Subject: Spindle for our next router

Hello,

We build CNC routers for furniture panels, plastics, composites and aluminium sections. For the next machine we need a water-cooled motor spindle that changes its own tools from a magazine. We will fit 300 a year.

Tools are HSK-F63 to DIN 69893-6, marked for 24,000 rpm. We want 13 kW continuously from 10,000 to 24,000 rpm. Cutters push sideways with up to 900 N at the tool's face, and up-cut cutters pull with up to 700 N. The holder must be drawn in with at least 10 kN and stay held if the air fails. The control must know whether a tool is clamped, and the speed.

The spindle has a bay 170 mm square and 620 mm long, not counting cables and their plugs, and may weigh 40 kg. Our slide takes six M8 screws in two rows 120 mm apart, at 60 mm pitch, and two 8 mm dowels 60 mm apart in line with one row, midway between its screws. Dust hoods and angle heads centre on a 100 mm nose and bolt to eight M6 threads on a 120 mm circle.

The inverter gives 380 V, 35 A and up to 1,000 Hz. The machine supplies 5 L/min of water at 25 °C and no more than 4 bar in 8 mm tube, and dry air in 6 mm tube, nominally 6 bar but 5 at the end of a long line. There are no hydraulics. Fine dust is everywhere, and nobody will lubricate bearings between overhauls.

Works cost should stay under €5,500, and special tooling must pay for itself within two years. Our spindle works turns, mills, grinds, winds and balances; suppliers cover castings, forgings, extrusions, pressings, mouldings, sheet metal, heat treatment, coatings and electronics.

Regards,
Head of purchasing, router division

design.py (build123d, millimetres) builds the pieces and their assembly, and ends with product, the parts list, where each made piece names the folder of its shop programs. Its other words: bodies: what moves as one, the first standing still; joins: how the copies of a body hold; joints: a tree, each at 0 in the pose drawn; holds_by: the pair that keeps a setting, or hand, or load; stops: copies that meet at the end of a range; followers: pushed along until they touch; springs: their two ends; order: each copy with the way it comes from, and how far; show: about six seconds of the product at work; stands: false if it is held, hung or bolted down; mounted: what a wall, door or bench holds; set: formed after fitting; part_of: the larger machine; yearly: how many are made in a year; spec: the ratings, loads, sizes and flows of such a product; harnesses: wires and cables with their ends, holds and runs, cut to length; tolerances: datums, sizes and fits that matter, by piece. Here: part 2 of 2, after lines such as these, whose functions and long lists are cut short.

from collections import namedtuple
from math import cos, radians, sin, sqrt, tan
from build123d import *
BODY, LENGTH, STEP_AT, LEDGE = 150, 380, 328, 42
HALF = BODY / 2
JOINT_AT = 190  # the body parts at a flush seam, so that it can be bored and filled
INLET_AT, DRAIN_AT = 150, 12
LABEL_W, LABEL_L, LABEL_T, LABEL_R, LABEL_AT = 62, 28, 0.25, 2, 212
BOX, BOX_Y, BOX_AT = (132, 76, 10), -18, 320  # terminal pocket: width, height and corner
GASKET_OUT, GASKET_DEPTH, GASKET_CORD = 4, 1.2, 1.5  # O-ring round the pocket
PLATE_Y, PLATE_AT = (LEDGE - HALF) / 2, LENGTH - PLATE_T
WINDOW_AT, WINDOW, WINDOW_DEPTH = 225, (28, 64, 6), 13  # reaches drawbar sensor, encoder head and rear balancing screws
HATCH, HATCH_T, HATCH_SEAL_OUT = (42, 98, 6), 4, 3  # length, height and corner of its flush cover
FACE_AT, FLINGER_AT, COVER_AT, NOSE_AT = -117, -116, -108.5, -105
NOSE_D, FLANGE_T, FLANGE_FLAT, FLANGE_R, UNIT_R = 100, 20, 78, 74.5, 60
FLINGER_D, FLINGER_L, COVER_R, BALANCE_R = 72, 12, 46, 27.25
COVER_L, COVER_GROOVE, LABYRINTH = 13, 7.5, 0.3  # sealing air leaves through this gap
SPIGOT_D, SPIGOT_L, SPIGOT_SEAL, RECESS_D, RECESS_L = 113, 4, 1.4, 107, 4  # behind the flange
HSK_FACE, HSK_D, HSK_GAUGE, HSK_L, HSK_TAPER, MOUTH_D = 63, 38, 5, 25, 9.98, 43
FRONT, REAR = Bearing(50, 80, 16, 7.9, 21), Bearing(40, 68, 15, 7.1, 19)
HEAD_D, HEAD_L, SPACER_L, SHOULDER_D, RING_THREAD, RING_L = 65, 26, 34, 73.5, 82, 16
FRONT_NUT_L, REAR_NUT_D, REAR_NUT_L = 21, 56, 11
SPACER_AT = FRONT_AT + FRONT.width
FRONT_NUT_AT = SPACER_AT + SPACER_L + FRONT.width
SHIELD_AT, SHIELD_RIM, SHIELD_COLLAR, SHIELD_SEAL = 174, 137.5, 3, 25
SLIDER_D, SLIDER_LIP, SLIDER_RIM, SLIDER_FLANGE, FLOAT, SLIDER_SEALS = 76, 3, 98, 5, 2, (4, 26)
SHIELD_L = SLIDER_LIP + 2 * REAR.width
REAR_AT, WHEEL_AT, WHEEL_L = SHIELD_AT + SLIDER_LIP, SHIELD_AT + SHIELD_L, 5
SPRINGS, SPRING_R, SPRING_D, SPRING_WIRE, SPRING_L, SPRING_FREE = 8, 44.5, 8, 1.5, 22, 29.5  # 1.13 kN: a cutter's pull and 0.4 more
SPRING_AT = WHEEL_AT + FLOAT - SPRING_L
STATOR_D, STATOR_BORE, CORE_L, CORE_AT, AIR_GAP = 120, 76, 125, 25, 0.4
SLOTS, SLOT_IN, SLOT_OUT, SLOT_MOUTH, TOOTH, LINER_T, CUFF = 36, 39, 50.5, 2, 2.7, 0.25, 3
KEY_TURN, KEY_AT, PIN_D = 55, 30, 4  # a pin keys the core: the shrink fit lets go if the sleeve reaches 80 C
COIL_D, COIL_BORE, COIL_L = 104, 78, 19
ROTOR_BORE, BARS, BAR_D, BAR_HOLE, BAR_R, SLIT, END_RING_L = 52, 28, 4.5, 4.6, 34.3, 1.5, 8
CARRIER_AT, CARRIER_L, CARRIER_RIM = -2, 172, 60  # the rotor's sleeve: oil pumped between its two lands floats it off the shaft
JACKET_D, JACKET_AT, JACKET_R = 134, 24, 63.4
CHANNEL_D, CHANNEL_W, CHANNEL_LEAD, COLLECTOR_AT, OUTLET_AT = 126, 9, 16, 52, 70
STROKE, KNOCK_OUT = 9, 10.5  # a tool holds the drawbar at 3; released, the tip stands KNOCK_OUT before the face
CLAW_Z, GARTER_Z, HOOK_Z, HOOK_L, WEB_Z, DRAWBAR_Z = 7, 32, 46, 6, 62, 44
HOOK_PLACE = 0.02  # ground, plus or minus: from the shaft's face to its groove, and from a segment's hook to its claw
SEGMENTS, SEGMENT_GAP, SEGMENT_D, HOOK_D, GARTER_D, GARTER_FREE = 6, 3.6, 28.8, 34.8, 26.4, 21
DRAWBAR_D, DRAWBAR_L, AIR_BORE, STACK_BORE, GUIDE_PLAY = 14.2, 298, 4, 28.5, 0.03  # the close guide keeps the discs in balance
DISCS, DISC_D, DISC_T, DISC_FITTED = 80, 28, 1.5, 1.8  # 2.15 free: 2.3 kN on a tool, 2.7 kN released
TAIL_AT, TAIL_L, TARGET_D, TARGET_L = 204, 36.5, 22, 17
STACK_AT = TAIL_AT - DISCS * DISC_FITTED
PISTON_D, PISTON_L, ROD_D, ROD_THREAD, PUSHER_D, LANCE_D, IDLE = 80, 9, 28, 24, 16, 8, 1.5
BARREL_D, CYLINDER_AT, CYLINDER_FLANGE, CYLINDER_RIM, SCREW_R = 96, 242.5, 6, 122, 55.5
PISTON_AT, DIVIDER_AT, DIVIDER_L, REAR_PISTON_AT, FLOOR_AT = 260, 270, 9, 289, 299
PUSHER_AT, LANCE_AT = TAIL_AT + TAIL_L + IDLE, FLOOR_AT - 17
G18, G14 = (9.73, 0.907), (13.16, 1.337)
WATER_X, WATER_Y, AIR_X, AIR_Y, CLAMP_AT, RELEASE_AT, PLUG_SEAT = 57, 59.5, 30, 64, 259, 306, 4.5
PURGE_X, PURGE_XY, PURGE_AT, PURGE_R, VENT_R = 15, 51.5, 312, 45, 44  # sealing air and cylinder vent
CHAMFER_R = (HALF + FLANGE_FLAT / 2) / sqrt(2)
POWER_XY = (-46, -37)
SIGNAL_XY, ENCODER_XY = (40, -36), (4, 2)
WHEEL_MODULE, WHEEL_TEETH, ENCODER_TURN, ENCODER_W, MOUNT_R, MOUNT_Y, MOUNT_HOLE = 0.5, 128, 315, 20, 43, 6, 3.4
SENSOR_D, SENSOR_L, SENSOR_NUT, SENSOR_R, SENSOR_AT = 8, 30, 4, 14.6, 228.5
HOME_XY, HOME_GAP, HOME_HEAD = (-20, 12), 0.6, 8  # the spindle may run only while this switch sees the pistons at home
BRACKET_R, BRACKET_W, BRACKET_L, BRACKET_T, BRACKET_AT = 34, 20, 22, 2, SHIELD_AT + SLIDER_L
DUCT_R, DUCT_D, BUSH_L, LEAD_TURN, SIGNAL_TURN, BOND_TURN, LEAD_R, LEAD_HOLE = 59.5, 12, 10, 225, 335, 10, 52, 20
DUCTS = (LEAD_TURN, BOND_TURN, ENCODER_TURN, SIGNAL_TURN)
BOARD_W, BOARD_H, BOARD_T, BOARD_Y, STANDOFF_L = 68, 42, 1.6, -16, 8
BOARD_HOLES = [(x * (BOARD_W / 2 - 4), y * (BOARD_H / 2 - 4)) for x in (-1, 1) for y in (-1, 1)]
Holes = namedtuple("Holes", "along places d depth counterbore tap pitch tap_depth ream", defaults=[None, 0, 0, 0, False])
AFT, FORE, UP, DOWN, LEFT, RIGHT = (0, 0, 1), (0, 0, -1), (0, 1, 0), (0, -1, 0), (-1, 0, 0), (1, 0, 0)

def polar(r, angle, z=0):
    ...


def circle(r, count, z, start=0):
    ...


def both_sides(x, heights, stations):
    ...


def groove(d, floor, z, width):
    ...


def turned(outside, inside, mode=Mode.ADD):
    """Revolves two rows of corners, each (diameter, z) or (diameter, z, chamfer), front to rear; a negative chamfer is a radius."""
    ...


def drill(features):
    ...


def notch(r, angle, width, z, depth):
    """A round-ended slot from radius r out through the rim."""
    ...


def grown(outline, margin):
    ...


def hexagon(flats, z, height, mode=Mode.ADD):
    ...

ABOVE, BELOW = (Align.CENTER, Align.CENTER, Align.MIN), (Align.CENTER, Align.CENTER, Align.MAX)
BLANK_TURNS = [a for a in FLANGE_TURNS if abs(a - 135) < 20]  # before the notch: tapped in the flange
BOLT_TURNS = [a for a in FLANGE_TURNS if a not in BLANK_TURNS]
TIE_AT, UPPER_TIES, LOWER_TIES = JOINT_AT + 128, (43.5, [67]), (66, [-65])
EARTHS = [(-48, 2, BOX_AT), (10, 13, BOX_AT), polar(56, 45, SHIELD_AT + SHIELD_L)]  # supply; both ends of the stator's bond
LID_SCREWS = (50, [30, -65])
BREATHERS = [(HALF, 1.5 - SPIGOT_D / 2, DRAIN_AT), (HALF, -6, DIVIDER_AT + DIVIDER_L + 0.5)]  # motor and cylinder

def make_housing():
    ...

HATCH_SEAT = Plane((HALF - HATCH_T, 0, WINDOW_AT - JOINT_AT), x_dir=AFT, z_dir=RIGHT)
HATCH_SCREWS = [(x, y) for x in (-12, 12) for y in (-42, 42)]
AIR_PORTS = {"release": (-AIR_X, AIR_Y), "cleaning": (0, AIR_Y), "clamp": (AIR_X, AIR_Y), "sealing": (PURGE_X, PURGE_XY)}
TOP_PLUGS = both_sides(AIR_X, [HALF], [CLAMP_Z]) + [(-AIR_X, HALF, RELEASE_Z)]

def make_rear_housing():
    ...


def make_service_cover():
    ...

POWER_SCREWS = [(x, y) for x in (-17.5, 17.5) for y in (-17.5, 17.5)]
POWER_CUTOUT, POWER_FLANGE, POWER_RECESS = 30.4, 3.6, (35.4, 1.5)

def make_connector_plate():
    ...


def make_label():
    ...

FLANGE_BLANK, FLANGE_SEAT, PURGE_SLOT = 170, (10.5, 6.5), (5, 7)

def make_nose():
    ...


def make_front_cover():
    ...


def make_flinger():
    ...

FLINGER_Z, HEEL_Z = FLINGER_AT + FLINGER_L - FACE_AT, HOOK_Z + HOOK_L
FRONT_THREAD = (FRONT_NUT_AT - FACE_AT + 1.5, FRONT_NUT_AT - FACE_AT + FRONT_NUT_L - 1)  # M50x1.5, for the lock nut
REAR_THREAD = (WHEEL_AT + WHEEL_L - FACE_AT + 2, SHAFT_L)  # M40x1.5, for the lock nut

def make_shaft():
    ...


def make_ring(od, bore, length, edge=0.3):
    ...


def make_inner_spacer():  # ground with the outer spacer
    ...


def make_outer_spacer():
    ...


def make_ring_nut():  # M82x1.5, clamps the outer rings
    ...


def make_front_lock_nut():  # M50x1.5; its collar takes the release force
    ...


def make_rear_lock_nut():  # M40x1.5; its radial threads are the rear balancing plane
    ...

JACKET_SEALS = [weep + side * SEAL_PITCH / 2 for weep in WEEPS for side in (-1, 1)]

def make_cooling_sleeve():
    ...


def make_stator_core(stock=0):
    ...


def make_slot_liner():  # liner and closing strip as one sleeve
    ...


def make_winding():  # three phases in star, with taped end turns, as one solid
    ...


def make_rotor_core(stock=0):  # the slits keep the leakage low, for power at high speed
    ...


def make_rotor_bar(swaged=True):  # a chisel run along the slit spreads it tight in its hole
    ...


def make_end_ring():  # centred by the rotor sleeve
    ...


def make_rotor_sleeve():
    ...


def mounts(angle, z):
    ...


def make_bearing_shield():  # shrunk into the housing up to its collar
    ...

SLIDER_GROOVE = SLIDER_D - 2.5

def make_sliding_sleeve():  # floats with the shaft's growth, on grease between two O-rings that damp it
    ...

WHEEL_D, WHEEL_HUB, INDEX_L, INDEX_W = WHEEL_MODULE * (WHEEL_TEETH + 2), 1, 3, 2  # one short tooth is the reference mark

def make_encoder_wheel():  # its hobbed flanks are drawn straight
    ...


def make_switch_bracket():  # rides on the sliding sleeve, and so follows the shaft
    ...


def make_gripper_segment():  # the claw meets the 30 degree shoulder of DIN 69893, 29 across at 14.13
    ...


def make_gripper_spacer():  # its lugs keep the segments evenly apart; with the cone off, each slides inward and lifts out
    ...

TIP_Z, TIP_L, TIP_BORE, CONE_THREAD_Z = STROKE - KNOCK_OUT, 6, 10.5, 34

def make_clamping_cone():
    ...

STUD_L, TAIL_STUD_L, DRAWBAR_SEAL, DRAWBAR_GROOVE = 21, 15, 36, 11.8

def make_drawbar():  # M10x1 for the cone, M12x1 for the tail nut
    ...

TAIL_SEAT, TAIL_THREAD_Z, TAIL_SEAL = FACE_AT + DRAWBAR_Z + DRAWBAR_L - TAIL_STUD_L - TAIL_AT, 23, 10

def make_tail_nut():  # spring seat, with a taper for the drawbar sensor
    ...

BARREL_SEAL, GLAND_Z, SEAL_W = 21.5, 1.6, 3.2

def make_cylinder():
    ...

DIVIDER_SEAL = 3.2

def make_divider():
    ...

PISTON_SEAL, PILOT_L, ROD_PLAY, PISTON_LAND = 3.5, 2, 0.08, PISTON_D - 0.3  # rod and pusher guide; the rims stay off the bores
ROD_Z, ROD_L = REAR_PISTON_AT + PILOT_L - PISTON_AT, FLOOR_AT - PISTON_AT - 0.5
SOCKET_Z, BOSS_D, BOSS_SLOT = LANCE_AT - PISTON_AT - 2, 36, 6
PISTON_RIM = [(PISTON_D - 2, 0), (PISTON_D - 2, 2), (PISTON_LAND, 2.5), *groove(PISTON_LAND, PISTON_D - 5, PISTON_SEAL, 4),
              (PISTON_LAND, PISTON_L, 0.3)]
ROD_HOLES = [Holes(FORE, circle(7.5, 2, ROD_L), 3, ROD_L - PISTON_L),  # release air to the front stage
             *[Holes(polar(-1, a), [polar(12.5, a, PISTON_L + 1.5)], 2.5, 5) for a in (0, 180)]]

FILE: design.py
def make_front_piston():  # one with the pusher and the rod
    pusher, rod, tip = PUSHER_D - ROD_PLAY, ROD_D - ROD_PLAY, PUSHER_AT - PISTON_AT
    with BuildPart() as piston:
        turned([(pusher, tip, 0.8), (pusher, -0.5), (30, -0.5), (30, 0), *PISTON_RIM, *groove(rod, 25, PISTON_L, 3)[1:],
                (rod, ROD_Z, 0.4), *groove(ROD_THREAD, 22.6, ROD_Z, 2)[1:], (ROD_THREAD, ROD_L, 0.8)],
               [(AIR_BORE, tip), (AIR_BORE, SOCKET_Z - 0.7), (LANCE_D, SOCKET_Z), (LANCE_D, ROD_L, 0.5)])
        drill(ROD_HOLES)
    return piston.part


def make_rear_piston():  # M24x1, centred by the rod; its boss is the rear stop
    pilot = ROD_D - ROD_PLAY + 0.03
    with BuildPart() as piston:
        turned([*PISTON_RIM, (BOSS_D, PISTON_L), (BOSS_D, PISTON_L + 1)],
               [(pilot, 0), (pilot, PILOT_L), (ROD_THREAD, PILOT_L), (ROD_THREAD, PISTON_L + 1)])
        for angle in (0, 180):  # air crosses the boss here
            notch(5, angle, BOSS_SLOT, PISTON_L, 1)
    return piston.part


LANCE_L, LANCE_BORE, LANCE_SEAL, LANCE_SEAT = FLOOR_AT - LANCE_AT, 3, 2, 6.96


def make_air_lance():  # carries the cleaning air into the rod
    d = LANCE_D - 0.1
    with BuildPart() as lance:
        turned([(d, 0, 0.5), *groove(d, 5.5, LANCE_SEAL, 2), (d, LANCE_L), (LANCE_SEAT, LANCE_L), (LANCE_SEAT, LANCE_L + 5, 0.3)],
               [(LANCE_BORE, 0), (LANCE_BORE, LANCE_L + 5)])
    return lance.part


def make_preload_spring():
    return make_ring(SPRING_D, SPRING_D - 2 * SPRING_WIRE, SPRING_L, 0)


def make_board():
    with BuildPart() as board:
        Box(BOARD_W, BOARD_H, BOARD_T, align=ABOVE)
        with Locations(*BOARD_HOLES):
            Hole(3.2 / 2)
    return board.part


# Bought parts


def make_outer_ring(size):
    mean = (size.bore + size.od) / 2
    back, face = mean + 0.4 * size.ball, mean + 0.94 * size.ball
    with BuildPart() as ring:
        turned([(size.od, 0, 1), (size.od, size.width, 1)], [(back, 0), (back, size.width / 2), (face, size.width / 2), (face, size.width)])
        with Locations((0, 0, size.width / 2)):
            Torus(mean / 2, 0.52 * size.ball, mode=Mode.SUBTRACT)
    return ring.part


def make_inner_ring(size):  # balls and cage are drawn as part of it
    mean = (size.bore + size.od) / 2
    with BuildPart() as ring:
        turned([(mean - 0.6 * size.ball, z) for z in (0, size.width)], [(size.bore, z, 1) for z in (0, size.width)])
        with Locations((0, 0, 1)):
            add(make_ring(mean + 2, mean - 2, size.width - 2, 0))
        with Locations(*circle(mean / 2, size.balls, size.width / 2)):
            Sphere(size.ball / 2)
    return ring.part


def make_disc_springs():  # the loose discs as one solid
    rise = DISC_FITTED - DISC_T
    outside, inside = [], []
    for z in (2 * DISC_FITTED * pair for pair in range(DISCS // 2)):  # each pair meets at its inner edges
        middle, end = z + DISC_FITTED, z + 2 * DISC_FITTED
        outside += [(DISC_D, z + DISC_T), (DRAWBAR_D + 1, middle), (DISC_D, end - DISC_T)]
        inside += [(DISC_D - 1, z), (DRAWBAR_D, z + rise), (DRAWBAR_D, end - rise)]
    with BuildPart() as stack:
        turned([(DISC_D, 0), *outside, (DISC_D, end)], [*inside, (DISC_D - 1, end)])
    return stack.part


def make_o_ring(bore, cord):
    with BuildPart() as ring:
        Torus((bore + cord) / 2, cord / 2)
    return ring.part


def make_frame_seal(opening, margin):
    path = RectangleRounded(*grown(opening, margin)).wire()
    with BuildPart() as seal:
        with BuildSketch(Plane(path @ 0, z_dir=path % 0)):
            Circle(GASKET_CORD / 2)
        sweep(path=path)
    return seal.part


def make_screw(d, length):  # ISO 4762
    head, key = {2: (3.8, 1.5), 3: (5.5, 2.5), 4: (7, 3), 5: (8.5, 4), 6: (10, 5)}[d]
    with BuildPart() as screw:
        turned([(d, -length, d / 10), (d, 0), (head, 0), (head, d, d / 10)], [(0, -length), (0, d)])
        hexagon(key, d, -0.55 * d, Mode.SUBTRACT)
    return screw.part


def make_countersunk_screw(d, length):  # ISO 10642
    with BuildPart() as screw:
        turned([(d, -length, d / 10), (d, -0.62 * d), (2.24 * d, 0)], [(0, -length), (0, 0)])
        hexagon(2.5, 0, -1.5, Mode.SUBTRACT)
    return screw.part


def make_set_screw(d, length, socket=0.4):  # ISO 4026
    with BuildPart() as screw:
        turned([(d, -length, d / 10), (d, 0)], [(0, -length), (0, 0)])
        hexagon(d / 2, 0, -socket * length, Mode.SUBTRACT)
    return screw.part


def make_spring_pin(d, length):  # ISO 8752, as fitted
    with BuildPart() as pin:
        turned([(d, 0, d / 10), (d, length, d / 10)], [(0.6 * d, 0), (0.6 * d, length)])
        Box(d, 0.12 * d, length, align=(Align.MIN, Align.CENTER, Align.MIN), mode=Mode.SUBTRACT)
    return pin.part


def make_water_plug(d, collar, key):  # DIN 908
    with BuildPart() as plug:
        turned([(d, -8, 0.9), (d, 0), (collar, 0), (collar, 3, 0.5)], [(0, -8), (0, 3)])
        hexagon(key, 3, -key, Mode.SUBTRACT)
    return plug.part


def make_fitting(tube, flats, height):
    body = tube + 5.8
    with BuildPart() as fitting:
        turned([(G18[0], -6, 0.5), (G18[0], 0), (body, 0), *groove(body, tube + 2, height - 2.5, 1), (body, height, 0.4)],
               [(0, -6), (0, height)])
        hexagon(flats, 0, 5)
        with Locations((0, 0, height)):
            CounterBoreHole(tube / 2 - 1, tube / 2, 14)
    return fitting.part


POWER_PINS = {"U": (-7, 5), "V": (-7, -5), "W": (7, -5), "PE": (7, 5), "T1": (-2, 10), "T2": (2, 10)}


def make_power_socket():  # M40 receptacle
    with BuildPart() as socket:
        turned([(30, -10), (30, 0), (37, 0), (37, 17), (39, 18), *groove(39, 36, 24, 1.2), (39, 29), (40, 30), (40, 41, 1.5)],
               [(0, -10), (0, 22), (35, 22), (35, 41)])
        with BuildSketch():
            RectangleRounded(43, 43, 4)
            with Locations(*POWER_SCREWS):
                Circle(3.4 / 2, mode=Mode.SUBTRACT)
        extrude(amount=POWER_FLANGE)
        for name, xy in POWER_PINS.items():
            with Locations((*xy, 22)):
                Cylinder(1 if "T" in name else 1.8, 14, align=ABOVE)
    return socket.part


def make_signal_socket(pins):  # M12 A-coded, IEC 61076-2-101
    with BuildPart() as socket:
        turned([(16, -8, 0.8), (16, 0), (12, 0), (12, 15, 0.5)], [(0, -8), (0, 6), (8.2, 6), (8.2, 15)])
        hexagon(19, 0, 4)
        with Locations((4.1, 0, 6)):  # coding key
            Cylinder(0.6, 8, align=ABOVE)
        eight = [(0, 0, 6), *[polar(2.75, a, 6) for a in (33, 90, 135, 180, 225, 270, 327)]]
        with Locations(*(eight if pins == 8 else circle(2.5, pins, 6, 45))):
            Cylinder(0.4 if pins == 8 else 0.5, 7, align=ABOVE)
    return socket.part


def make_sensor():
    with BuildPart() as sensor:
        Cylinder(SENSOR_D / 2, SENSOR_L, align=ABOVE)
    return sensor.part


def make_sensor_nut():
    with BuildPart() as nut:
        hexagon(13, 0, SENSOR_NUT)
        Hole(SENSOR_D / 2)
    return nut.part


def make_home_switch():
    reach = BOX_AT - REAR_PISTON_AT - PISTON_L - HOME_GAP
    with BuildPart() as switch:
        turned([(6.5, -reach), (6.5, -10), (SENSOR_D, -10), (SENSOR_D, 0)], [(0, -reach), (0, 0)])
        hexagon(10, 0, HOME_HEAD)
    return switch.part


def make_encoder_head():
    with BuildPart() as head:
        with Locations((WHEEL_D / 2 + 0.3 + 9, 0)):
            Box(18, ENCODER_W, 10, align=ABOVE)
        with Locations(*mounts(0, 0)):
            Hole(MOUNT_HOLE / 2)
    return head.part


def make_thermistor():
    with BuildPart() as thermistor:
        Box(2.5, 4, 12, align=(Align.MIN, Align.CENTER, Align.MAX))
    return thermistor.part


def make_standoff():
    with BuildPart() as standoff:
        hexagon(5.5, 0, STANDOFF_L)
        Cylinder(1.5, 6, align=BELOW)
        drill([Holes(FORE, [(0, 0, STANDOFF_L)], 3, 6)])
    return standoff.part


# The spindle lies on its foot with the tool end toward -y.
SPINDLE = Location(Plane((0, 0, HALF), x_dir=(-1, 0, 0), z_dir=(0, 1, 0)))


def at(station, turn=0):
    return SPINDLE * Pos(0, 0, station) * Rot(0, 0, turn)


def on(place, facing=AFT):
    return SPINDLE * Location(Plane(place, z_dir=facing))


def spot(x, y, z):
    return [-x, z, HALF + y]


def way(x, y, z):
    return [-x, z, y]


SEALS = {  # O-rings: bore, cord, places
    "Jacket seal": (JACKET_D - 5, 3, [(0, 0, z) for z in (*JACKET_SEALS, SHIELD_AT + SHIELD_SEAL)]),  # the last closes the body's seam
    "Spigot seal": (SPIGOT_D, 1, [(0, 0, 0.4)]),
    "Sleeve seal": (SLIDER_GROOVE, 1.5, [(0, 0, SHIELD_AT + z) for z in SLIDER_SEALS]),
    "Socket seal": (30, 2, [(*POWER_XY, LENGTH - POWER_RECESS[1] / 2)]),
    "Water seal": (7, 1.5, both_sides(WATER_X, [WATER_Y], [JOINT_AT - 0.6])),
    "Air seal": (4, 1.5, [(PURGE_XY, PURGE_XY, z - 0.6) for z in (0, JOINT_AT)]),
    "Drawbar seal": (DRAWBAR_GROOVE, 1.5, [(0, 0, FACE_AT + DRAWBAR_Z + DRAWBAR_SEAL + 1)]),
    "Tail seal": (26, 1.5, [(0, 0, TAIL_AT + TAIL_SEAL + 1)]),
    "Piston seal": (PISTON_D - 5, 3, [(0, 0, z + PISTON_SEAL + 2) for z in (PISTON_AT, REAR_PISTON_AT)]),
    "Barrel seal": (BARREL_D - 4, 2.5, [(0, 0, z + SEAL_W / 2) for z in (CYLINDER_AT + BARREL_SEAL, DIVIDER_AT + DIVIDER_SEAL)]),
    "Flange seal": (BARREL_D, 2.5, [(0, 0, CYLINDER_AT + CYLINDER_FLANGE + 0.85)]),
    "Pusher seal": (PUSHER_D, 2.5, [(0, 0, CYLINDER_AT + GLAND_Z + SEAL_W / 2)]),
    "Rod seal": (ROD_D, 2.5, [(0, 0, DIVIDER_AT + DIVIDER_SEAL + SEAL_W / 2)]),
    "Lance seal": (5.5, 1.5, [(0, 0, LANCE_AT + LANCE_SEAL + 1)]),
}
COIL_END_AT, BOARD_AT = CORE_AT + CORE_L + COIL_L, BOX_AT + STANDOFF_L


def seals(name):
    bore, cord, places = SEALS[name]
    return [on(place) * make_o_ring(bore, cord) for place in places]


def screws(d, length, places, facing=AFT):
    screw = make_screw(d, length)
    return [on(place, facing) * screw for place in places]


def by_sensor(r):
    return at(SENSOR_AT) * Pos(r, 0, 0) * Rot(0, 90, 0) * Rot(0, 0, 30)


def bush(angle, bore):  # drawn without its slit
    return on(polar(DUCT_R, angle, BOX_AT - BUSH_L)) * make_ring(DUCT_D + 0.4, bore, BUSH_L, 0)


if __name__ == "__main__":
    front_places, hatch = [on((0, 0, z), FORE) for z in (SPACER_AT, FRONT_NUT_AT)], at(JOINT_AT) * HATCH_SEAT.location
    rear_places = [at(REAR_AT), at(REAR_AT + REAR.width)]
    liner, bar, segment, seat_at = make_slot_liner(), make_rotor_bar(), make_gripper_segment(), FLANGE_SEAT[1] - FLANGE_T
    assembly = Compound(children=[
        at(0) * make_housing(),  # Housing-1
        at(JOINT_AT) * make_rear_housing(),  # Rear housing-1
        at(PLATE_AT) * make_connector_plate(),  # Connector plate-1
        hatch * make_service_cover(),  # Service cover-1
        Location((0, LABEL_AT, BODY)) * make_label(),  # Label-1
        at(0) * make_nose(),  # Nose-1
        at(COVER_AT) * make_front_cover(),  # Front cover-1
        at(FLINGER_AT) * make_flinger(),  # Flinger-1
        at(FACE_AT) * make_shaft(),  # Shaft-1
        *(front_places * make_outer_ring(FRONT)),  # Front bearing outer ring
        *(front_places * make_inner_ring(FRONT)),  # Front bearing inner ring
        *(rear_places * make_outer_ring(REAR)),  # Rear bearing outer ring
        *(rear_places * make_inner_ring(REAR)),  # Rear bearing inner ring
        at(SPACER_AT) * make_inner_spacer(),  # Inner spacer-1
        at(SPACER_AT) * make_outer_spacer(),  # Outer spacer-1
        at(FRONT_NUT_AT) * make_front_lock_nut(),  # Front lock nut-1
        at(FRONT_NUT_AT) * make_ring_nut(),  # Ring nut-1
        at(WHEEL_AT + WHEEL_L) * make_rear_lock_nut(),  # Rear lock nut-1
        at(JACKET_AT) * make_cooling_sleeve(),  # Cooling sleeve-1
        at(CORE_AT) * make_stator_core(),  # Stator core-1
        *[at(CORE_AT - CUFF, 360 * k / SLOTS) * liner for k in range(SLOTS)],  # Slot liner
        on(polar(STATOR_D / 2 - 2, KEY_TURN, KEY_AT), polar(1, KEY_TURN)) * make_spring_pin(PIN_D, 8),  # Stator pin-1
        at(CORE_AT) * make_winding(),  # Winding-1
        at(COIL_END_AT - 4, LEAD_TURN) * Pos(COIL_D / 2, 0, 0) * make_thermistor(),  # Thermistor-1
        at(CORE_AT) * make_rotor_core(),  # Rotor core-1
        at(CARRIER_AT) * make_rotor_sleeve(),  # Rotor sleeve-1
        *[at(CORE_AT - END_RING_L, 360 * k / BARS) * Pos(BAR_R, 0, 0) * bar for k in range(BARS)],  # Rotor bar
        *[at(z) * make_end_ring() for z in (CORE_AT - END_RING_L, CORE_AT + CORE_L)],  # End ring
        at(SHIELD_AT) * make_bearing_shield(),  # Bearing shield-1
        at(SHIELD_AT) * make_sliding_sleeve(),  # Sliding sleeve-1
        *[on(place) * make_preload_spring() for place in circle(SPRING_R, SPRINGS, SPRING_AT, 180 / SPRINGS)],  # Preload spring
        on((0, SPRING_R, SHIELD_AT + SHIELD_L - 8)) * make_spring_pin(PIN_D, 16),  # Sleeve pin-1
        at(WHEEL_AT) * make_encoder_wheel(),  # Encoder wheel-1
        at(WHEEL_AT, ENCODER_TURN) * make_encoder_head(),  # Encoder head-1
        at(BRACKET_AT) * make_switch_bracket(),  # Switch bracket-1
        by_sensor(SENSOR_R) * make_sensor(),  # Drawbar sensor-1
        *[by_sensor(r) * make_sensor_nut() for r in (BRACKET_R - SENSOR_NUT, BRACKET_R + BRACKET_T)],  # Sensor nut
        on((*HOME_XY, BOX_AT)) * make_home_switch(),  # Piston sensor-1
        *[at(FACE_AT, 360 * k / SEGMENTS) * segment for k in range(SEGMENTS)],  # Gripper segment
        at(FACE_AT + HEEL_Z) * make_gripper_spacer(),  # Gripper spacer-1
        at(FACE_AT + GARTER_Z) * make_o_ring(GARTER_D, 1.6),  # Garter spring-1
        at(FACE_AT) * make_clamping_cone(),  # Clamping cone-1
        at(FACE_AT + DRAWBAR_Z) * make_drawbar(),  # Drawbar-1
        on((0, 0, FACE_AT + DRAWBAR_Z - 6), FORE) * make_set_screw(10, 6, 1),  # Lock screw-1
        at(STACK_AT) * make_disc_springs(),  # Disc spring stack-1
        at(TAIL_AT) * make_tail_nut(),  # Tail nut-1
        at(CYLINDER_AT) * make_cylinder(),  # Cylinder-1
        at(DIVIDER_AT) * make_divider(),  # Divider-1
        at(PISTON_AT) * make_front_piston(),  # Front piston-1
        at(REAR_PISTON_AT) * make_rear_piston(),  # Rear piston-1
        at(LANCE_AT) * make_air_lance(),  # Air lance-1
        at(BOARD_AT) * Pos(0, BOARD_Y, 0) * make_board(),  # Board-1
        *[on((x, y + BOARD_Y, BOX_AT)) * make_standoff() for x, y in BOARD_HOLES],  # Standoff
        at(LENGTH) * Pos(POWER_XY) * make_power_socket(),  # Power socket-1
        on((*SIGNAL_XY, LENGTH)) * make_signal_socket(4),  # Signal socket-1
        on((*ENCODER_XY, LENGTH)) * make_signal_socket(8),  # Encoder socket-1
        *[on((*xy, STEP_AT)) * make_fitting(6, 13, 19) for xy in AIR_PORTS.values()],  # Air fitting
        *[on(place) * make_fitting(8, 14, 21) for place in both_sides(WATER_X, [WATER_Y], [STEP_AT])],  # Water fitting
        on((PLUG_SEAT - HALF, WATER_Y, INLET_AT), LEFT) * make_ring(18, 13.3, 1.5, 0),  # Inlet sealing ring-1
        on((HALF - PLUG_SEAT, WATER_Y, OUTLET_AT), RIGHT) * make_ring(14, 10, 1.5, 0),  # Outlet sealing ring-1
        on((3 - HALF, WATER_Y, INLET_AT), LEFT) * make_water_plug(G14[0], 18, 6),  # Inlet plug-1
        on((HALF - 3, WATER_Y, OUTLET_AT), RIGHT) * make_water_plug(G18[0], 14, 5),  # Outlet plug-1
        *[on((x, y, JOINT_AT + z), UP) * make_set_screw(6, 6) for x, y, z in TOP_PLUGS],  # Air plug
        on((0, HALF, RELEASE_AT), UP) * make_set_screw(5, 6),  # Small air plug-1
        on((HALF, PURGE_XY, PURGE_AT), RIGHT) * make_set_screw(5, 6),  # Small air plug-2
        on(polar(CHAMFER_R, 45, -FLANGE_T / 2), polar(1, 45)) * make_set_screw(4, 4),  # Nose plug-1
        on((0, HALF, DRAIN_AT), UP) * make_set_screw(6, 6),  # Drain plug-1
        on((-HALF, 0, DRAIN_AT), LEFT) * make_set_screw(6, 6),  # Drain plug-2
        *[on(place, RIGHT) * make_set_screw(G18[0], 6, 0.6) for place in BREATHERS],  # Breather
        bush(LEAD_TURN, 8),  # Lead bush-1
        *[bush(angle, 3.8) for angle in DUCTS[1:]],  # Cable bush
        *screws(3, 25, circle(JACKET_R, 4, JACKET_AT - 18, 10), FORE),  # Jacket screw
        *screws(6, 25, [polar(FLANGE_R, a, seat_at) for a in BOLT_TURNS], FORE),  # Flange screw
        *screws(6, 12, [polar(FLANGE_R, a, seat_at) for a in BLANK_TURNS], FORE),  # Blanking screw
        *screws(2, 6, circle(COVER_R, 6, COVER_AT + 2.1), FORE),  # Cover screw
        *[hatch * Pos(x, y, HATCH_T) * make_countersunk_screw(4, 12) for x, y in HATCH_SCREWS],  # Service screw
        *screws(5, 16, circle(SCREW_R, 4, CYLINDER_AT), FORE),  # Cylinder screw
        *screws(3, 6, mounts(0, BRACKET_AT + BRACKET_T)),  # Bracket screw
        *screws(3, 16, mounts(ENCODER_TURN, WHEEL_AT + 10)),  # Encoder screw
        *screws(6, 140, both_sides(*UPPER_TIES, [TIE_AT]) + both_sides(*LOWER_TIES, [TIE_AT])),  # Tie screw
        *screws(3, 6, [(x, y + BOARD_Y, BOARD_AT + BOARD_T) for x, y in BOARD_HOLES]),  # Board screw
        *[on((x, y, z + 1)) * make_ring(9.2, 5.1, 1.2, 0) for x, y, z in EARTHS],  # Earth washer
        *screws(5, 12, [(x, y, z + 2.2) for x, y, z in EARTHS]),  # Earth screw
        *screws(3, 8, [(POWER_XY[0] + x, POWER_XY[1] + y, LENGTH + POWER_FLANGE) for x, y in POWER_SCREWS]),  # Socket screw
        *screws(4, 12, both_sides(*LID_SCREWS, [LENGTH])),  # Plate screw
        on((0, BOX_Y, PLATE_AT - GASKET_DEPTH / 2)) * make_frame_seal(BOX, GASKET_OUT),  # Plate seal-1
        hatch * Pos(0, 0, -GASKET_DEPTH / 2) * make_frame_seal(WINDOW, HATCH_SEAL_OUT),  # Service seal-1
        *seals("Spigot seal"),  # Spigot seal
        *seals("Sleeve seal"),  # Sleeve seal
        *seals("Socket seal"),  # Socket seal
        *seals("Jacket seal"),  # Jacket seal
        *seals("Water seal"),  # Water seal
        *seals("Air seal"),  # Air seal
        *seals("Drawbar seal"),  # Drawbar seal
        *seals("Tail seal"),  # Tail seal
        *seals("Piston seal"),  # Piston seal
        *seals("Barrel seal"),  # Barrel seal
        *seals("Flange seal"),  # Flange seal
        *seals("Pusher seal"),  # Pusher seal
        *seals("Rod seal"),  # Rod seal
        *seals("Lance seal"),  # Lance seal
    ])


def copies(name, count):
    return [f"{name}-{k + 1}" for k in range(count)]


def thread(male, d, pitch, start, end):
    return {"male": male, "d": d, "pitch": pitch, "from": [0, 0, start], "to": [0, 0, end]}


def bought(name, material, finish, grams, *threads):
    return {"bought": name, "material": material, "finish": finish, "grams": grams, "threads": list(threads)}


def put(names, side=None, travel=30):
    step = {"put": [names] if isinstance(names, str) else names}
    return {**step, "from": way(*side), "travel": travel} if side else step


def stretch(*names):
    return {"put": list(names), "in_place": "opened"}


def bearing(end, k):
    return [f"{end} bearing outer ring-{k}", f"{end} bearing inner ring-{k}"]


ALUMINIUM, ALLOY, CASE, NITRIDING = "aluminium 6061-T6", "alloy steel 42CrMo4", "case-hardening steel 16MnCr5", "nitriding steel 31CrMoV9"
STAINLESS, BLACK = "stainless steel 304", "#2b2b2e anodised aluminium"
MADE = {
    "Housing": (ALUMINIUM, BLACK), "Rear housing": (ALUMINIUM, BLACK), "Connector plate": (ALUMINIUM, BLACK),
    "Label": ("PET", "white plastic"), "Nose": (ALLOY, "steel"), "Front cover": ("brass C360", "brass"),
    "Flinger": (ALLOY, "blackened steel"), "Shaft": (CASE, "ground steel"), "Ring nut": (ALLOY, "blackened steel"),
    "Inner spacer": ("bearing steel 100Cr6", "ground steel"), "Outer spacer": ("bearing steel 100Cr6", "ground steel"),
    "Cooling sleeve": (ALUMINIUM, "anodised aluminium"), "Stator core": ("electrical steel NO20", "steel"),
    "Slot liner": ("insulation winding", "#e6dcc0 plastic"), "Winding": ("copper winding", "copper"),
    "Rotor core": ("electrical steel M270-35A", "steel"), "Rotor bar": ("copper ETP", "copper"),
    "End ring": ("copper CuCr1Zr", "copper"), "Bearing shield": (ALLOY, "steel"), "Sliding sleeve": (NITRIDING, "ground steel"),
    "Preload spring": ("spring steel", "steel"), "Encoder wheel": ("steel C45", "blackened steel"),
    "Switch bracket": (STAINLESS, "stainless steel"), "Gripper segment": ("tool steel S7", "steel"),
    "Clamping cone": ("tool steel H13", "steel"), "Drawbar": (NITRIDING, "ground steel"), "Tail nut": (NITRIDING, "steel"),
    "Cylinder": (ALUMINIUM, "anodised aluminium"), "Divider": (ALUMINIUM, "anodised aluminium"),
    "Front piston": ("stainless steel 17-4PH", "stainless steel"), "Rear piston": ("stainless steel 303", "stainless steel"),
    "Air lance": ("brass C360", "brass"), "Board": ("FR4", "green plastic"), "Service cover": (ALUMINIUM, BLACK),
    "Rotor sleeve": (ALLOY, "ground steel"), "Gripper spacer": (ALLOY, "blackened steel"),
    "Front lock nut": (ALLOY, "blackened steel"), "Rear lock nut": (ALLOY, "blackened steel"),
}
THREADS = {
    "Nose": [thread(False, RING_THREAD, 1.5, FRONT_NUT_AT + 5, -RECESS_L)],
    "Ring nut": [thread(True, RING_THREAD, 1.5, 4, RING_L)],
    "Shaft": [thread(True, FRONT.bore, 1.5, *FRONT_THREAD), thread(True, REAR.bore, 1.5, *REAR_THREAD)],
    "Front lock nut": [thread(False, FRONT.bore, 1.5, 0, FRONT_NUT_L)],
    "Rear lock nut": [thread(False, REAR.bore, 1.5, 0, REAR_NUT_L)],
    "Clamping cone": [thread(False, 10, 1, CONE_THREAD_Z, WEB_Z)],
    "Drawbar": [thread(True, 10, 1, 0, STUD_L - 2), thread(True, 12, 1, DRAWBAR_L - TAIL_STUD_L + 2, DRAWBAR_L)],
    "Tail nut": [thread(False, 12, 1, TAIL_SEAT, TAIL_THREAD_Z)],
    "Front piston": [thread(True, ROD_THREAD, 1, ROD_Z + 2, ROD_L)],
    "Rear piston": [thread(False, ROD_THREAD, 1, PILOT_L, PISTON_L + 1)],
}
STANDARD = {  # all but the earth screws are set in thread locker, as are lock nuts, ring nut, tail nut and rear piston
    "Flange screw": "ISO4762 M6x25", "Blanking screw": "ISO4762 M6x12", "Cover screw": "ISO4762 M2x6",
    "Service screw": "ISO10642 M4x12", "Cylinder screw": "ISO4762 M5x16", "Bracket screw": "ISO4762 M3x6",
    "Encoder screw": "ISO4762 M3x16", "Tie screw": "ISO4762 M6x140", "Board screw": "ISO4762 M3x6",
    "Earth screw": "ISO4762 M5x12", "Socket screw": "ISO4762 M3x8", "Plate screw": "ISO4762 M4x12",
    "Jacket screw": "ISO4762 M3x25",
}
BOUGHT = {
    **{name: {"bought": f"ISO4026 {size}", "material": STAINLESS, "finish": "stainless steel"}  # set in thread sealant
       for name, size in (("Air plug", "M6x6"), ("Small air plug", "M5x6"), ("Nose plug", "M4x4"))},
    "Drain plug": {"bought": "ISO4026 M6x6", "finish": "blackened steel"},
    **{f"{end} bearing {ring} ring": bought(f"hybrid angular contact bearing {name}, 15 deg, P4, small balls, matched, greased, 28000 rpm",
                                            "bearing steel 100Cr6", "ground steel", grams)
       for end, name, grams in (("Front", "7010, 50 x 80 x 16", 115), ("Rear", "7008, 40 x 68 x 15", 85)) for ring in ("outer", "inner")},
    # The discs' bores are honed as a set, under the load of a clamped tool.
    "Disc spring stack": bought("stack of 80 disc springs DIN 2093 A, 28 x 14.2 x 1.5, bore H6, in series, 172 free, 2840 N",
                                "spring steel", "blackened steel", 431),
    "Garter spring": bought(f"garter spring ring, {GARTER_FREE} bore when free, coil 1.6, wire 0.3", "spring steel", "steel", 1),
    **{name: bought(f"slotted spring pin ISO 8752 {size}, heavy duty", "spring steel", "blackened steel", grams)
       for name, size, grams in (("Sleeve pin", "4 x 16", 0.9), ("Stator pin", "4 x 8", 0.5))},
    "Earth washer": bought("spring lock washer M5, DIN 127 B, 5.1 x 9.2 x 1.2", "spring steel", "zinc steel", 0.4),
    "Lock screw": bought("hollow lock screw M10x1 x 6, through hexagon 5", ALLOY, "blackened steel", 2, thread(True, 10, 1, 0, -6)),
    "Inlet plug": bought("screw plug G1/4 x 8, collar 18, hexagon socket 6", STAINLESS, "stainless steel", 12, thread(True, *G14, 0, -8)),
    "Outlet plug": bought("screw plug G1/8 x 8, collar 14, hexagon socket 5", STAINLESS, "stainless steel", 7, thread(True, *G18, 0, -8)),
    "Inlet sealing ring": bought("flat sealing ring 13.3 x 18 x 1.5", "aluminium 1050-H14", "aluminium", 0.5),
    "Outlet sealing ring": bought("flat sealing ring 10 x 14 x 1.5", "aluminium 1050-H14", "aluminium", 0.3),
    "Plate seal": bought("O-ring 132 x 1.5, laid in a rectangular groove", "rubber FKM", "black rubber", 1.4),
    "Service seal": bought("O-ring 60 x 1.5, laid in a rectangular groove", "rubber FKM", "black rubber", 0.6),
    "Breather": bought("flush breather plug G1/8 x 6, porous, hexagon socket", "sintered bronze", "bronze", 2, thread(True, *G18, 0, -6)),
    "Lead bush": bought("slit cable grommet for a 12 hole, bore 8, 10 long", "rubber NBR", "black rubber", 0.9),
    "Cable bush": bought("slit cable grommet for a 12 hole, bore 3.8, 10 long", "rubber NBR", "black rubber", 1.3),
    "Air fitting": bought("push-in fitting G1/8, 6 mm tube, all metal, 16 bar", "brass", "nickel", 12, thread(True, *G18, 0, -6)),
    "Water fitting": bought("push-in fitting G1/8, 8 mm tube, stainless, for water, 16 bar", "stainless steel 316", "stainless steel", 16,
                            thread(True, *G18, 0, -6)),
    "Power socket": bought("M40 power receptacle, 3 + PE + 2 signal pins, screw terminals, 630 V 70 A, IP67", "zinc", "nickel", 190),
    "Signal socket": bought("M12 A panel connector, 4 pins, male, 24 V 4 A, M16x1.5, IP67", "brass", "nickel", 20,
                            thread(True, 16, 1.5, 0, -8)),
    "Encoder socket": bought("M12 A panel connector, 8 pins, male, 2 A, M16x1.5, IP67, screened, with a rear header", "brass", "nickel", 20,
                             thread(True, 16, 1.5, 0, -8)),
    "Drawbar sensor": bought("analogue inductive sensor M8x1 x 30, 0 to 4 mm, 24 V, output 0 to 10 V, with leads", "brass", "nickel", 10,
                             thread(True, SENSOR_D, 1, 0, SENSOR_L)),
    "Sensor nut": bought("sensor nut M8x1, 13 across flats", "brass", "nickel", 3, thread(False, SENSOR_D, 1, 0, SENSOR_NUT)),
    "Piston sensor": bought("pressure-tight inductive sensor M8x1 with sealing shoulder, 1.5 mm, PNP 24 V, with leads",
                            "stainless steel 303", "stainless steel", 10, thread(True, SENSOR_D, 1, 0, -10)),
    "Encoder head": bought("magnetic gear-tooth encoder head, module 0.5, sin/cos 1 Vpp and reference, 5 V, with screened cable",
                           "zinc", "nickel", 15),
    "Thermistor": bought("PTC winding thermistor 130 C, DIN 44081, with leads", "cast epoxy", "white plastic", 1),
    "Standoff": bought("board spacer M3 x 8, stud 6, brass", "brass", "brass", 1.8,
                       thread(True, 3, 0.5, 0, -6), thread(False, 3, 0.5, STANDOFF_L, 2)),
}

SEGMENT_TURNS = {k + 1: 360 * k / SEGMENTS for k in range(SEGMENTS)}
BUSHES = ["Lead bush-1", *copies("Cable bush", 3)]
ORDER = [
    put("Housing-1"),
    {"group": "stator", "steps": [
        put("Stator core-1"), put(copies("Slot liner", SLOTS), AFT, 140), {"put": ["Winding-1"], "in_place": "wound"},
        put("Thermistor-1", polar(1, LEAD_TURN)), put("Cooling sleeve-1", AFT, 190), put("Stator pin-1", polar(1, KEY_TURN)),
        stretch(*copies("Jacket seal", 4))]},
    put("@stator", AFT, 190), put(copies("Jacket screw", 4), FORE, 40), put("Drain plug-1", UP), put("Drain plug-2", LEFT),
    put("Bearing shield-1", AFT, 60), put("Sleeve pin-1", AFT), stretch("Jacket seal-5"),
    put("Inlet sealing ring-1", LEFT), put("Inlet plug-1", LEFT), put("Outlet sealing ring-1", RIGHT), put("Outlet plug-1", RIGHT),
    {"group": "rotor", "steps": [
        put("Rotor core-1"), put(copies("Rotor bar", BARS), AFT, 150), put("End ring-1", FORE), put("End ring-2", AFT),
        put("Rotor sleeve-1", FORE, 170)]},
    # The rotor is ground true to its lands and balanced as this group, then goes on the shaft at 130 C
    {"group": "head", "steps": [put("Shaft-1"), put("Flinger-1", FORE), put("Gripper spacer-1", FORE, 65)]},
    {"group": "cartridge", "steps": [
        put("Nose-1"), put("Front cover-1", FORE), put(copies("Cover screw", 6), FORE), put("Nose plug-1", polar(1, 45)),
        put(copies("Blanking screw", 2), FORE), put(bearing("Front", 1), AFT, 110), put("Inner spacer-1", AFT, 110),
        put("Outer spacer-1", AFT, 110), put(bearing("Front", 2), AFT, 110), put("Ring nut-1", AFT, 40), put("@head", FORE, 350),
        put("Front lock nut-1", AFT, 270), put("@rotor", AFT, 240), put("Air seal-1", AFT), stretch("Spigot seal-1")]},
    # The socket takes its last grinding in this group
    put("@cartridge", FORE, 240), put(copies("Flange screw", len(BOLT_TURNS)), FORE, 40),
    {"group": "slider", "steps": [put("Sliding sleeve-1"), stretch(*copies("Sleeve seal", 2))]},
    put(copies("Preload spring", SPRINGS), AFT), put("@slider", AFT, 60), put(bearing("Rear", 1), AFT, 60), put(bearing("Rear", 2), AFT, 60),
    put("Encoder wheel-1", AFT), put("Rear lock nut-1", AFT),
    *[{"put": [f"Gripper segment-{k}"], "path": [way(*polar(-3.2, a)), way(0, 0, -60)]} for k, a in SEGMENT_TURNS.items()],
    stretch("Garter spring-1"),  # segments, cone and discs are coated with clamping paste
    {"group": "drawbar", "steps": [
        put("Drawbar-1"), put("Tail nut-1", AFT), put("Disc spring stack-1", FORE, 290), stretch("Drawbar seal-1", "Tail seal-1")]},
    # A press holds the discs 28 down while the cone is screwed on and set
    put("@drawbar", AFT, 310), put("Clamping cone-1", FORE, 70), put("Lock screw-1", FORE, 60),
    put("Encoder head-1", AFT), put(copies("Encoder screw", 2), AFT), put("Switch bracket-1", AFT, 40),
    put(copies("Bracket screw", 2), AFT, 45), put("Earth washer-3", AFT), put("Earth screw-3", AFT), put(copies("Sensor nut", 2), AFT),
    put("Drawbar sensor-1", RIGHT, 40),
    {"group": "divider", "steps": [put("Divider-1"), stretch("Barrel seal-2", "Rod seal-1")]},
    {"group": "pistons", "steps": [
        put("Front piston-1"), put("@divider", AFT, 40), put("Rear piston-1", AFT), stretch(*copies("Piston seal", 2))]},
    {"group": "cylinder", "steps": [
        put("Cylinder-1"), stretch("Barrel seal-1", "Flange seal-1", "Pusher seal-1"), put("@pistons", AFT, 40)]},
    {"group": "lance", "steps": [put("Air lance-1"), stretch("Lance seal-1")]},
    {"group": "rear", "steps": [
        put("Rear housing-1"), put([*copies("Air plug", 3), "Small air plug-1"], UP), put("Small air plug-2", RIGHT),
        put("@lance", FORE, 120), put("@cylinder", FORE, 120), put(copies("Cylinder screw", 4), FORE, 80)]},
    put([*copies("Water seal", 2), "Air seal-2"], AFT), put("@rear", AFT, 60), put(copies("Tie screw", 4), AFT, 210),
    put("Piston sensor-1", AFT, 90), put(copies("Standoff", 4), AFT, 70), put("Board-1", AFT, 70), put(copies("Board screw", 4), AFT, 80),
    put(copies("Earth washer", 2), AFT, 80), put(copies("Earth screw", 2), AFT, 80), put(BUSHES, AFT, 80),
    {"group": "plate", "steps": [
        put("Connector plate-1"), put("Socket seal-1", AFT), put(["Power socket-1", "Signal socket-1", "Encoder socket-1"], AFT),
        put(copies("Socket screw", 4), AFT, 50)]},
    put("Plate seal-1", AFT), put("@plate", AFT), put(copies("Plate screw", 4), AFT),
    *[put(name, AFT, 60) for name in copies("Air fitting", 4)[::-1] + copies("Water fitting", 2)], put("Label-1", UP),
    # The whole spindle is run in and trimmed in two planes, at the shaft's face and at the rear lock nut, before the cover goes on.
    put(copies("Breather", 2), RIGHT), put("Service seal-1", RIGHT), put("Service cover-1", RIGHT), put(copies("Service screw", 4), RIGHT),
]


def end(on, by, place, out, **words):
    return {"on": on, "by": by, "at": spot(*place), "out": way(*out), **words}


def duct(angle):
    return spot(*polar(DUCT_R, angle, CYLINDER_AT + 8))


def grommet(angle):  # pushed in where the duct opens into the terminal pocket
    name = BUSHES[DUCTS.index(angle)]
    return {"by": name, "after": name, "at": spot(*polar(DUCT_R, angle, BOX_AT - BUSH_L / 2)), "along": way(*AFT)}


def sensor_cable(signal):
    return [{"kind": "3x0.14 cable", "d": 3.5, "from": "sensor", "to": "board", "cores": [
        ["VS", "1", "1", "brown", 0.02], [signal, "2", "2", "black", 0.01], ["GND", "3", "3", "blue", 0.02]]}]


POWER_AT, SOCKET_AT, FORK_AT = LENGTH - 10, LENGTH - 8, SHIELD_AT + SHIELD_L + 10

# Units bring their leads, which are drawn through the ducts as the rear housing goes on; they are laid after it here
HARNESSES = [
    {"name": "Motor", "after": "Earth screw-1",
     "ends": {"coil": end("Winding-1", "lead", polar(46.5, LEAD_TURN, COIL_END_AT), AFT, row=way(*polar(1, LEAD_TURN + 90)), pitch=3.8),
              "ptc": end("Thermistor-1", "lead", polar(COIL_D / 2 + 1.25, LEAD_TURN, COIL_END_AT - 4), AFT),
              "earth": end("Earth screw-1", "ring M5", EARTHS[0], polar(1, 45), row=way(*AFT)),
              "socket": end("Power socket-1", "ferrule", (*POWER_XY, POWER_AT), FORE, amps=70, mm2=10, pins={
                  pin: spot(POWER_XY[0] + x, POWER_XY[1] + y, POWER_AT) for pin, (x, y) in POWER_PINS.items()})},
     "holds": {"fork": {"at": spot(*polar(56, LEAD_TURN, FORK_AT)), "along": way(*AFT)}, "bush": grommet(LEAD_TURN)},
     "runs": [["coil", 51, "fork", 105, "bush", 130, spot(-26, -48, 352), spot(-8, -36, 354), spot(-28, -28, 346), "socket"],
              ["ptc", 55, "fork"], ["earth", 110, spot(-30, 13, 335), spot(-42, 0, 350), spot(-42, -24, 345), "socket"]],
     "wires": [*[[phase, f"coil.{k + 1}", f"socket.{phase}", f"6 mm2 PTFE 600 V {colour}", 34]
                 for k, (phase, colour) in enumerate(zip("UVW", ("brown", "black", "grey")))],
               *[[f"T{k}", f"ptc.{k}", f"socket.T{k}", "AWG22 PTFE 600 V blue", 0.01] for k in (1, 2)],
               ["PE", "earth.1", "socket.PE", "6 mm2 PTFE 600 V green-yellow"]]},
    {"name": "Stator earth", "after": "Earth screw-3",
     "ends": {"shield": end("Earth screw-3", "ring M5", EARTHS[2], polar(1, -55), row=way(*AFT)),
              "pocket": end("Earth screw-2", "ring M5", EARTHS[1], RIGHT, row=way(*AFT), after="Earth screw-2")},
     "holds": {"bush": grommet(BOND_TURN)},
     "runs": [["shield", 120, duct(BOND_TURN), "bush", 62, spot(46, 12, 335), "pocket"]],
     "wires": [["PE", "shield.1", "pocket.1", "6 mm2 PTFE 600 V green-yellow"]]},
    {"name": "Encoder", "after": "Earth screw-1",  # twisted pairs; the screen goes by pin 9 to the socket's shell
     "ends": {"head": end("Encoder head-1", "lead", polar(48, ENCODER_TURN, WHEEL_AT + 10), AFT),
              "socket": end("Encoder socket-1", "JST SH 9", (*ENCODER_XY, SOCKET_AT), FORE, row=way(*UP), exit=way(*RIGHT))},
     "holds": {"bush": grommet(ENCODER_TURN)},
     "runs": [["head", 105, duct(ENCODER_TURN), "bush", 128, spot(52, -18, 344), spot(42, 8, 358), "socket"]],
     "cables": [{"kind": "4x2x0.08 screened cable", "d": 3.8, "from": "head", "to": "socket", "cores": [
         [net, str(pin), str(pin), colour, 0.1] for pin, (net, colour) in enumerate(
             {"0V": "white", "5V": "brown", "SIN+": "green", "SIN-": "yellow", "COS+": "grey", "COS-": "pink",
              "REF+": "blue", "REF-": "red", "SCREEN": "bare"}.items(), 1)]}]},
    {"name": "Drawbar sensor", "after": "Earth screw-1",
     "ends": {"sensor": end("Drawbar sensor-1", "lead", (SENSOR_R + SENSOR_L, 0, SENSOR_AT), RIGHT), "board": {"board": "Board-1", "ref": "J3"}},
     "holds": {"bush": grommet(SIGNAL_TURN)},
     "runs": [["sensor", 115, duct(SIGNAL_TURN), "bush", 80, spot(*polar(46, SIGNAL_TURN, 355)), "board"]], "cables": sensor_cable("S2")},
    {"name": "Piston sensor", "after": "Earth screw-1",
     "ends": {"sensor": end("Piston sensor-1", "lead", (*HOME_XY, BOX_AT + HOME_HEAD), AFT), "board": {"board": "Board-1", "ref": "J2"}},
     "runs": [["sensor", 70, spot(-23, -2, 360), "board"]], "cables": sensor_cable("S1")},
    {"name": "IO-Link", "after": "Earth screw-1",
     "ends": {"socket": end("Signal socket-1", "lead", (*SIGNAL_XY, SOCKET_AT), FORE), "board": {"board": "Board-1", "ref": "J1"}},
     "runs": [["board", 110, spot(14, -20, 358), spot(24, -44, 346), "socket"]],
     "wires": [[net, f"board.{pin}", f"socket.{pin}", f"AWG24 {colour}", 0.2]  # IEC 61131-9, port class A
               for net, pin, colour in (("+24V", 1, "brown"), ("GND", 3, "blue"), ("CQ", 4, "black"))]},
]

product = {
    "name": "Water-cooled motor spindle HSK-F63",
    "yearly": 300,
    "pieces": {
        **{name: {"folder": name.lower().replace(" ", "_"), "material": material, "finish": finish, "threads": THREADS.get(name, []),
                  "set": name == "Rotor bar"} for name, (material, finish) in MADE.items()},
        **{name: {"bought": size, "finish": "zinc steel"} for name, size in STANDARD.items()},
        **{name: {"bought": f"ORING {bore}x{cord}", "material": "rubber FKM"} for name, (bore, cord, _) in SEALS.items()},
        **BOUGHT},
    "bodies": {
        "frame": ["Housing-1"],  # with the sliding sleeve; its float and the shaft's lift, some tenths, have no joint
        "shaft": ["Shaft-1", "Flinger-1", "Inner spacer-1", "Front lock nut-1", "Rear lock nut-1", "Encoder wheel-1", "Rotor core-1",
                  *copies("Front bearing inner ring", 2), *copies("Rear bearing inner ring", 2), *copies("Rotor bar", BARS),
                  *copies("End ring", 2), "Rotor sleeve-1", "Gripper spacer-1", "Garter spring-1", "Disc spring stack-1"],
        "drawbar": ["Drawbar-1", "Clamping cone-1", "Lock screw-1", "Tail nut-1", "Drawbar seal-1", "Tail seal-1"],
        "pistons": ["Front piston-1", "Rear piston-1", *copies("Piston seal", 2)],
        **{f"segment {k}": [f"Gripper segment-{k}"] for k in SEGMENT_TURNS}},
    "joins": [
        # These five are shrunk together hot
        ["Flinger-1", "Shaft-1", "press"], ["Rotor core-1", "Rotor sleeve-1", "press"], ["Rotor sleeve-1", "Shaft-1", "press"],
        ["Stator core-1", "Cooling sleeve-1", "press"], ["Bearing shield-1", "Housing-1", "press"],
        ["Air lance-1", "Rear housing-1", "glue"], ["Gripper spacer-1", "Shaft-1", "glue"],  # retaining compound
        ["Stator pin-1", "Cooling sleeve-1", "press"], ["Sleeve pin-1", "Bearing shield-1", "press"],
        *[[bar, "Rotor core-1", "stake"] for bar in copies("Rotor bar", BARS)],
        *[[name, "Rear housing-1", "press"] for name in BUSHES],
        ["Label-1", "Rear housing-1", "glue"],
        # Lacing and the impregnating resin hold thermistor and liners
        ["Thermistor-1", "Winding-1", "glue"],
        *[[liner, other, "glue"] for liner in copies("Slot liner", SLOTS) for other in ("Stator core-1", "Winding-1")],
        # The cage is brazed by induction, before the core is ground
        *[[bar, ring, "braze"] for bar in copies("Rotor bar", BARS) for ring in copies("End ring", 2)]],
    "joints": [
        {"name": "spindle", "type": "hinge", "on": "frame", "moves": "shaft", "at": spot(0, 0, SPACER_AT), "axis": way(*FORE)},
        {"name": "release", "type": "slide", "on": "frame", "moves": "pistons", "at": spot(0, 0, PISTON_AT), "axis": way(*FORE),
         "range": [0, STROKE + IDLE], "holds_by": "load"},
        {"name": "drawbar", "type": "slide", "on": "shaft", "moves": "drawbar", "at": spot(0, 0, 0), "axis": way(*FORE), "range": [0, STROKE]},
        # Each segment rocks on the edge of its hook, without a pin
        *[{"name": f"claw {k}", "type": "hinge", "on": "shaft", "moves": f"segment {k}", "range": [0, 5],
           "at": spot(*polar(HOOK_D / 2, a, FACE_AT + HOOK_Z)), "axis": way(*polar(1, a + 90))} for k, a in SEGMENT_TURNS.items()]],
    "stops": [{"joint": "release", "at": 0, "between": ["Rear piston-1", "Rear housing-1"]},
              {"joint": "release", "at": STROKE + IDLE, "between": ["Front piston-1", "Cylinder-1"]},
              {"joint": "drawbar", "at": 0, "between": ["Clamping cone-1", "Shaft-1"]}],
    "followers": [{"joint": "drawbar", "between": ["Tail nut-1", "Front piston-1"], "toward": -1},
                  *[{"joint": f"claw {k}", "between": [f"Gripper segment-{k}", "Clamping cone-1"], "toward": 1} for k in SEGMENT_TURNS]],
    "springs": [{"copy": "Disc spring stack-1", "from": ["shaft", spot(0, 0, STACK_AT)], "to": ["drawbar", spot(0, 0, TAIL_AT)]}],
    "tolerances": {"Shaft": {"datums": [[0, MOUTH_D / 2 + 1, 0]], "features": [{"at": [0, HOOK_D / 2 - 1, HOOK_Z], "place": HOOK_PLACE}]}},
    "harnesses": HARNESSES,
    "order": ORDER,
    "show": [{"move": {"release": STROKE + IDLE}, "seconds": 1.5}, {"move": {"release": 0}, "seconds": 1.5},
             {"move": {"spindle": 1080}, "seconds": 3, "steady": True}],
    "spec": {
        "size": [BODY, LENGTH + 41 - FACE_AT - TIP_Z, BODY], "grams": 35000, "volts": 380, "watts": 14500,
        "mates": [["Shaft-1", "HSK-F63 spindle", spot(0, 0, FACE_AT), way(*FORE)],
                  ["Rear housing-1", "G1/8 port", spot(WATER_X, WATER_Y, STEP_AT), way(*AFT)], ["Air fitting-1", "push-in 6"],
                  ["Water fitting-1", "push-in 8"], ["Signal socket-1", "M12 male"],
                  ["Shaft-1", "shaft seat 7010"], ["Nose-1", "housing seat 7010"]],
        "work": [{"drive": "release", "by": "fluid", "out": "drawbar", "travel": STROKE, "newtons": 2700, "rated": 5600}],
        "loads": [{"on": "Shaft-1", "newtons": 1000, "way": way(*RIGHT), "at": spot(0, 0, FACE_AT)},
                  {"joint": "spindle", "newton_metres": 14.7}, {"in": "Cylinder-1", "bar": 6}],
        "flows": [{"of": "water", "bar": 4, "bore": 4, "in": spot(-WATER_X, WATER_Y, STEP_AT), "out": spot(WATER_X, WATER_Y, STEP_AT)},
                  {"of": "air", "bar": 6, "bore": 2, "in": spot(*AIR_PORTS["cleaning"], STEP_AT), "out": spot(0, 0, FACE_AT),
                   "open": {"release": STROKE + IDLE}},  # fed only while the pusher bears on the tail nut
                  {"of": "air", "bar": 1, "bore": 2, "in": spot(*AIR_PORTS["sealing"], STEP_AT),
                   "out": spot(*polar(34, 45, COVER_AT + COVER_GROOVE + 1.5))}]},
    "stands": False, "mounted": ["Housing-1"], "part_of": "CNC machining centre",
}
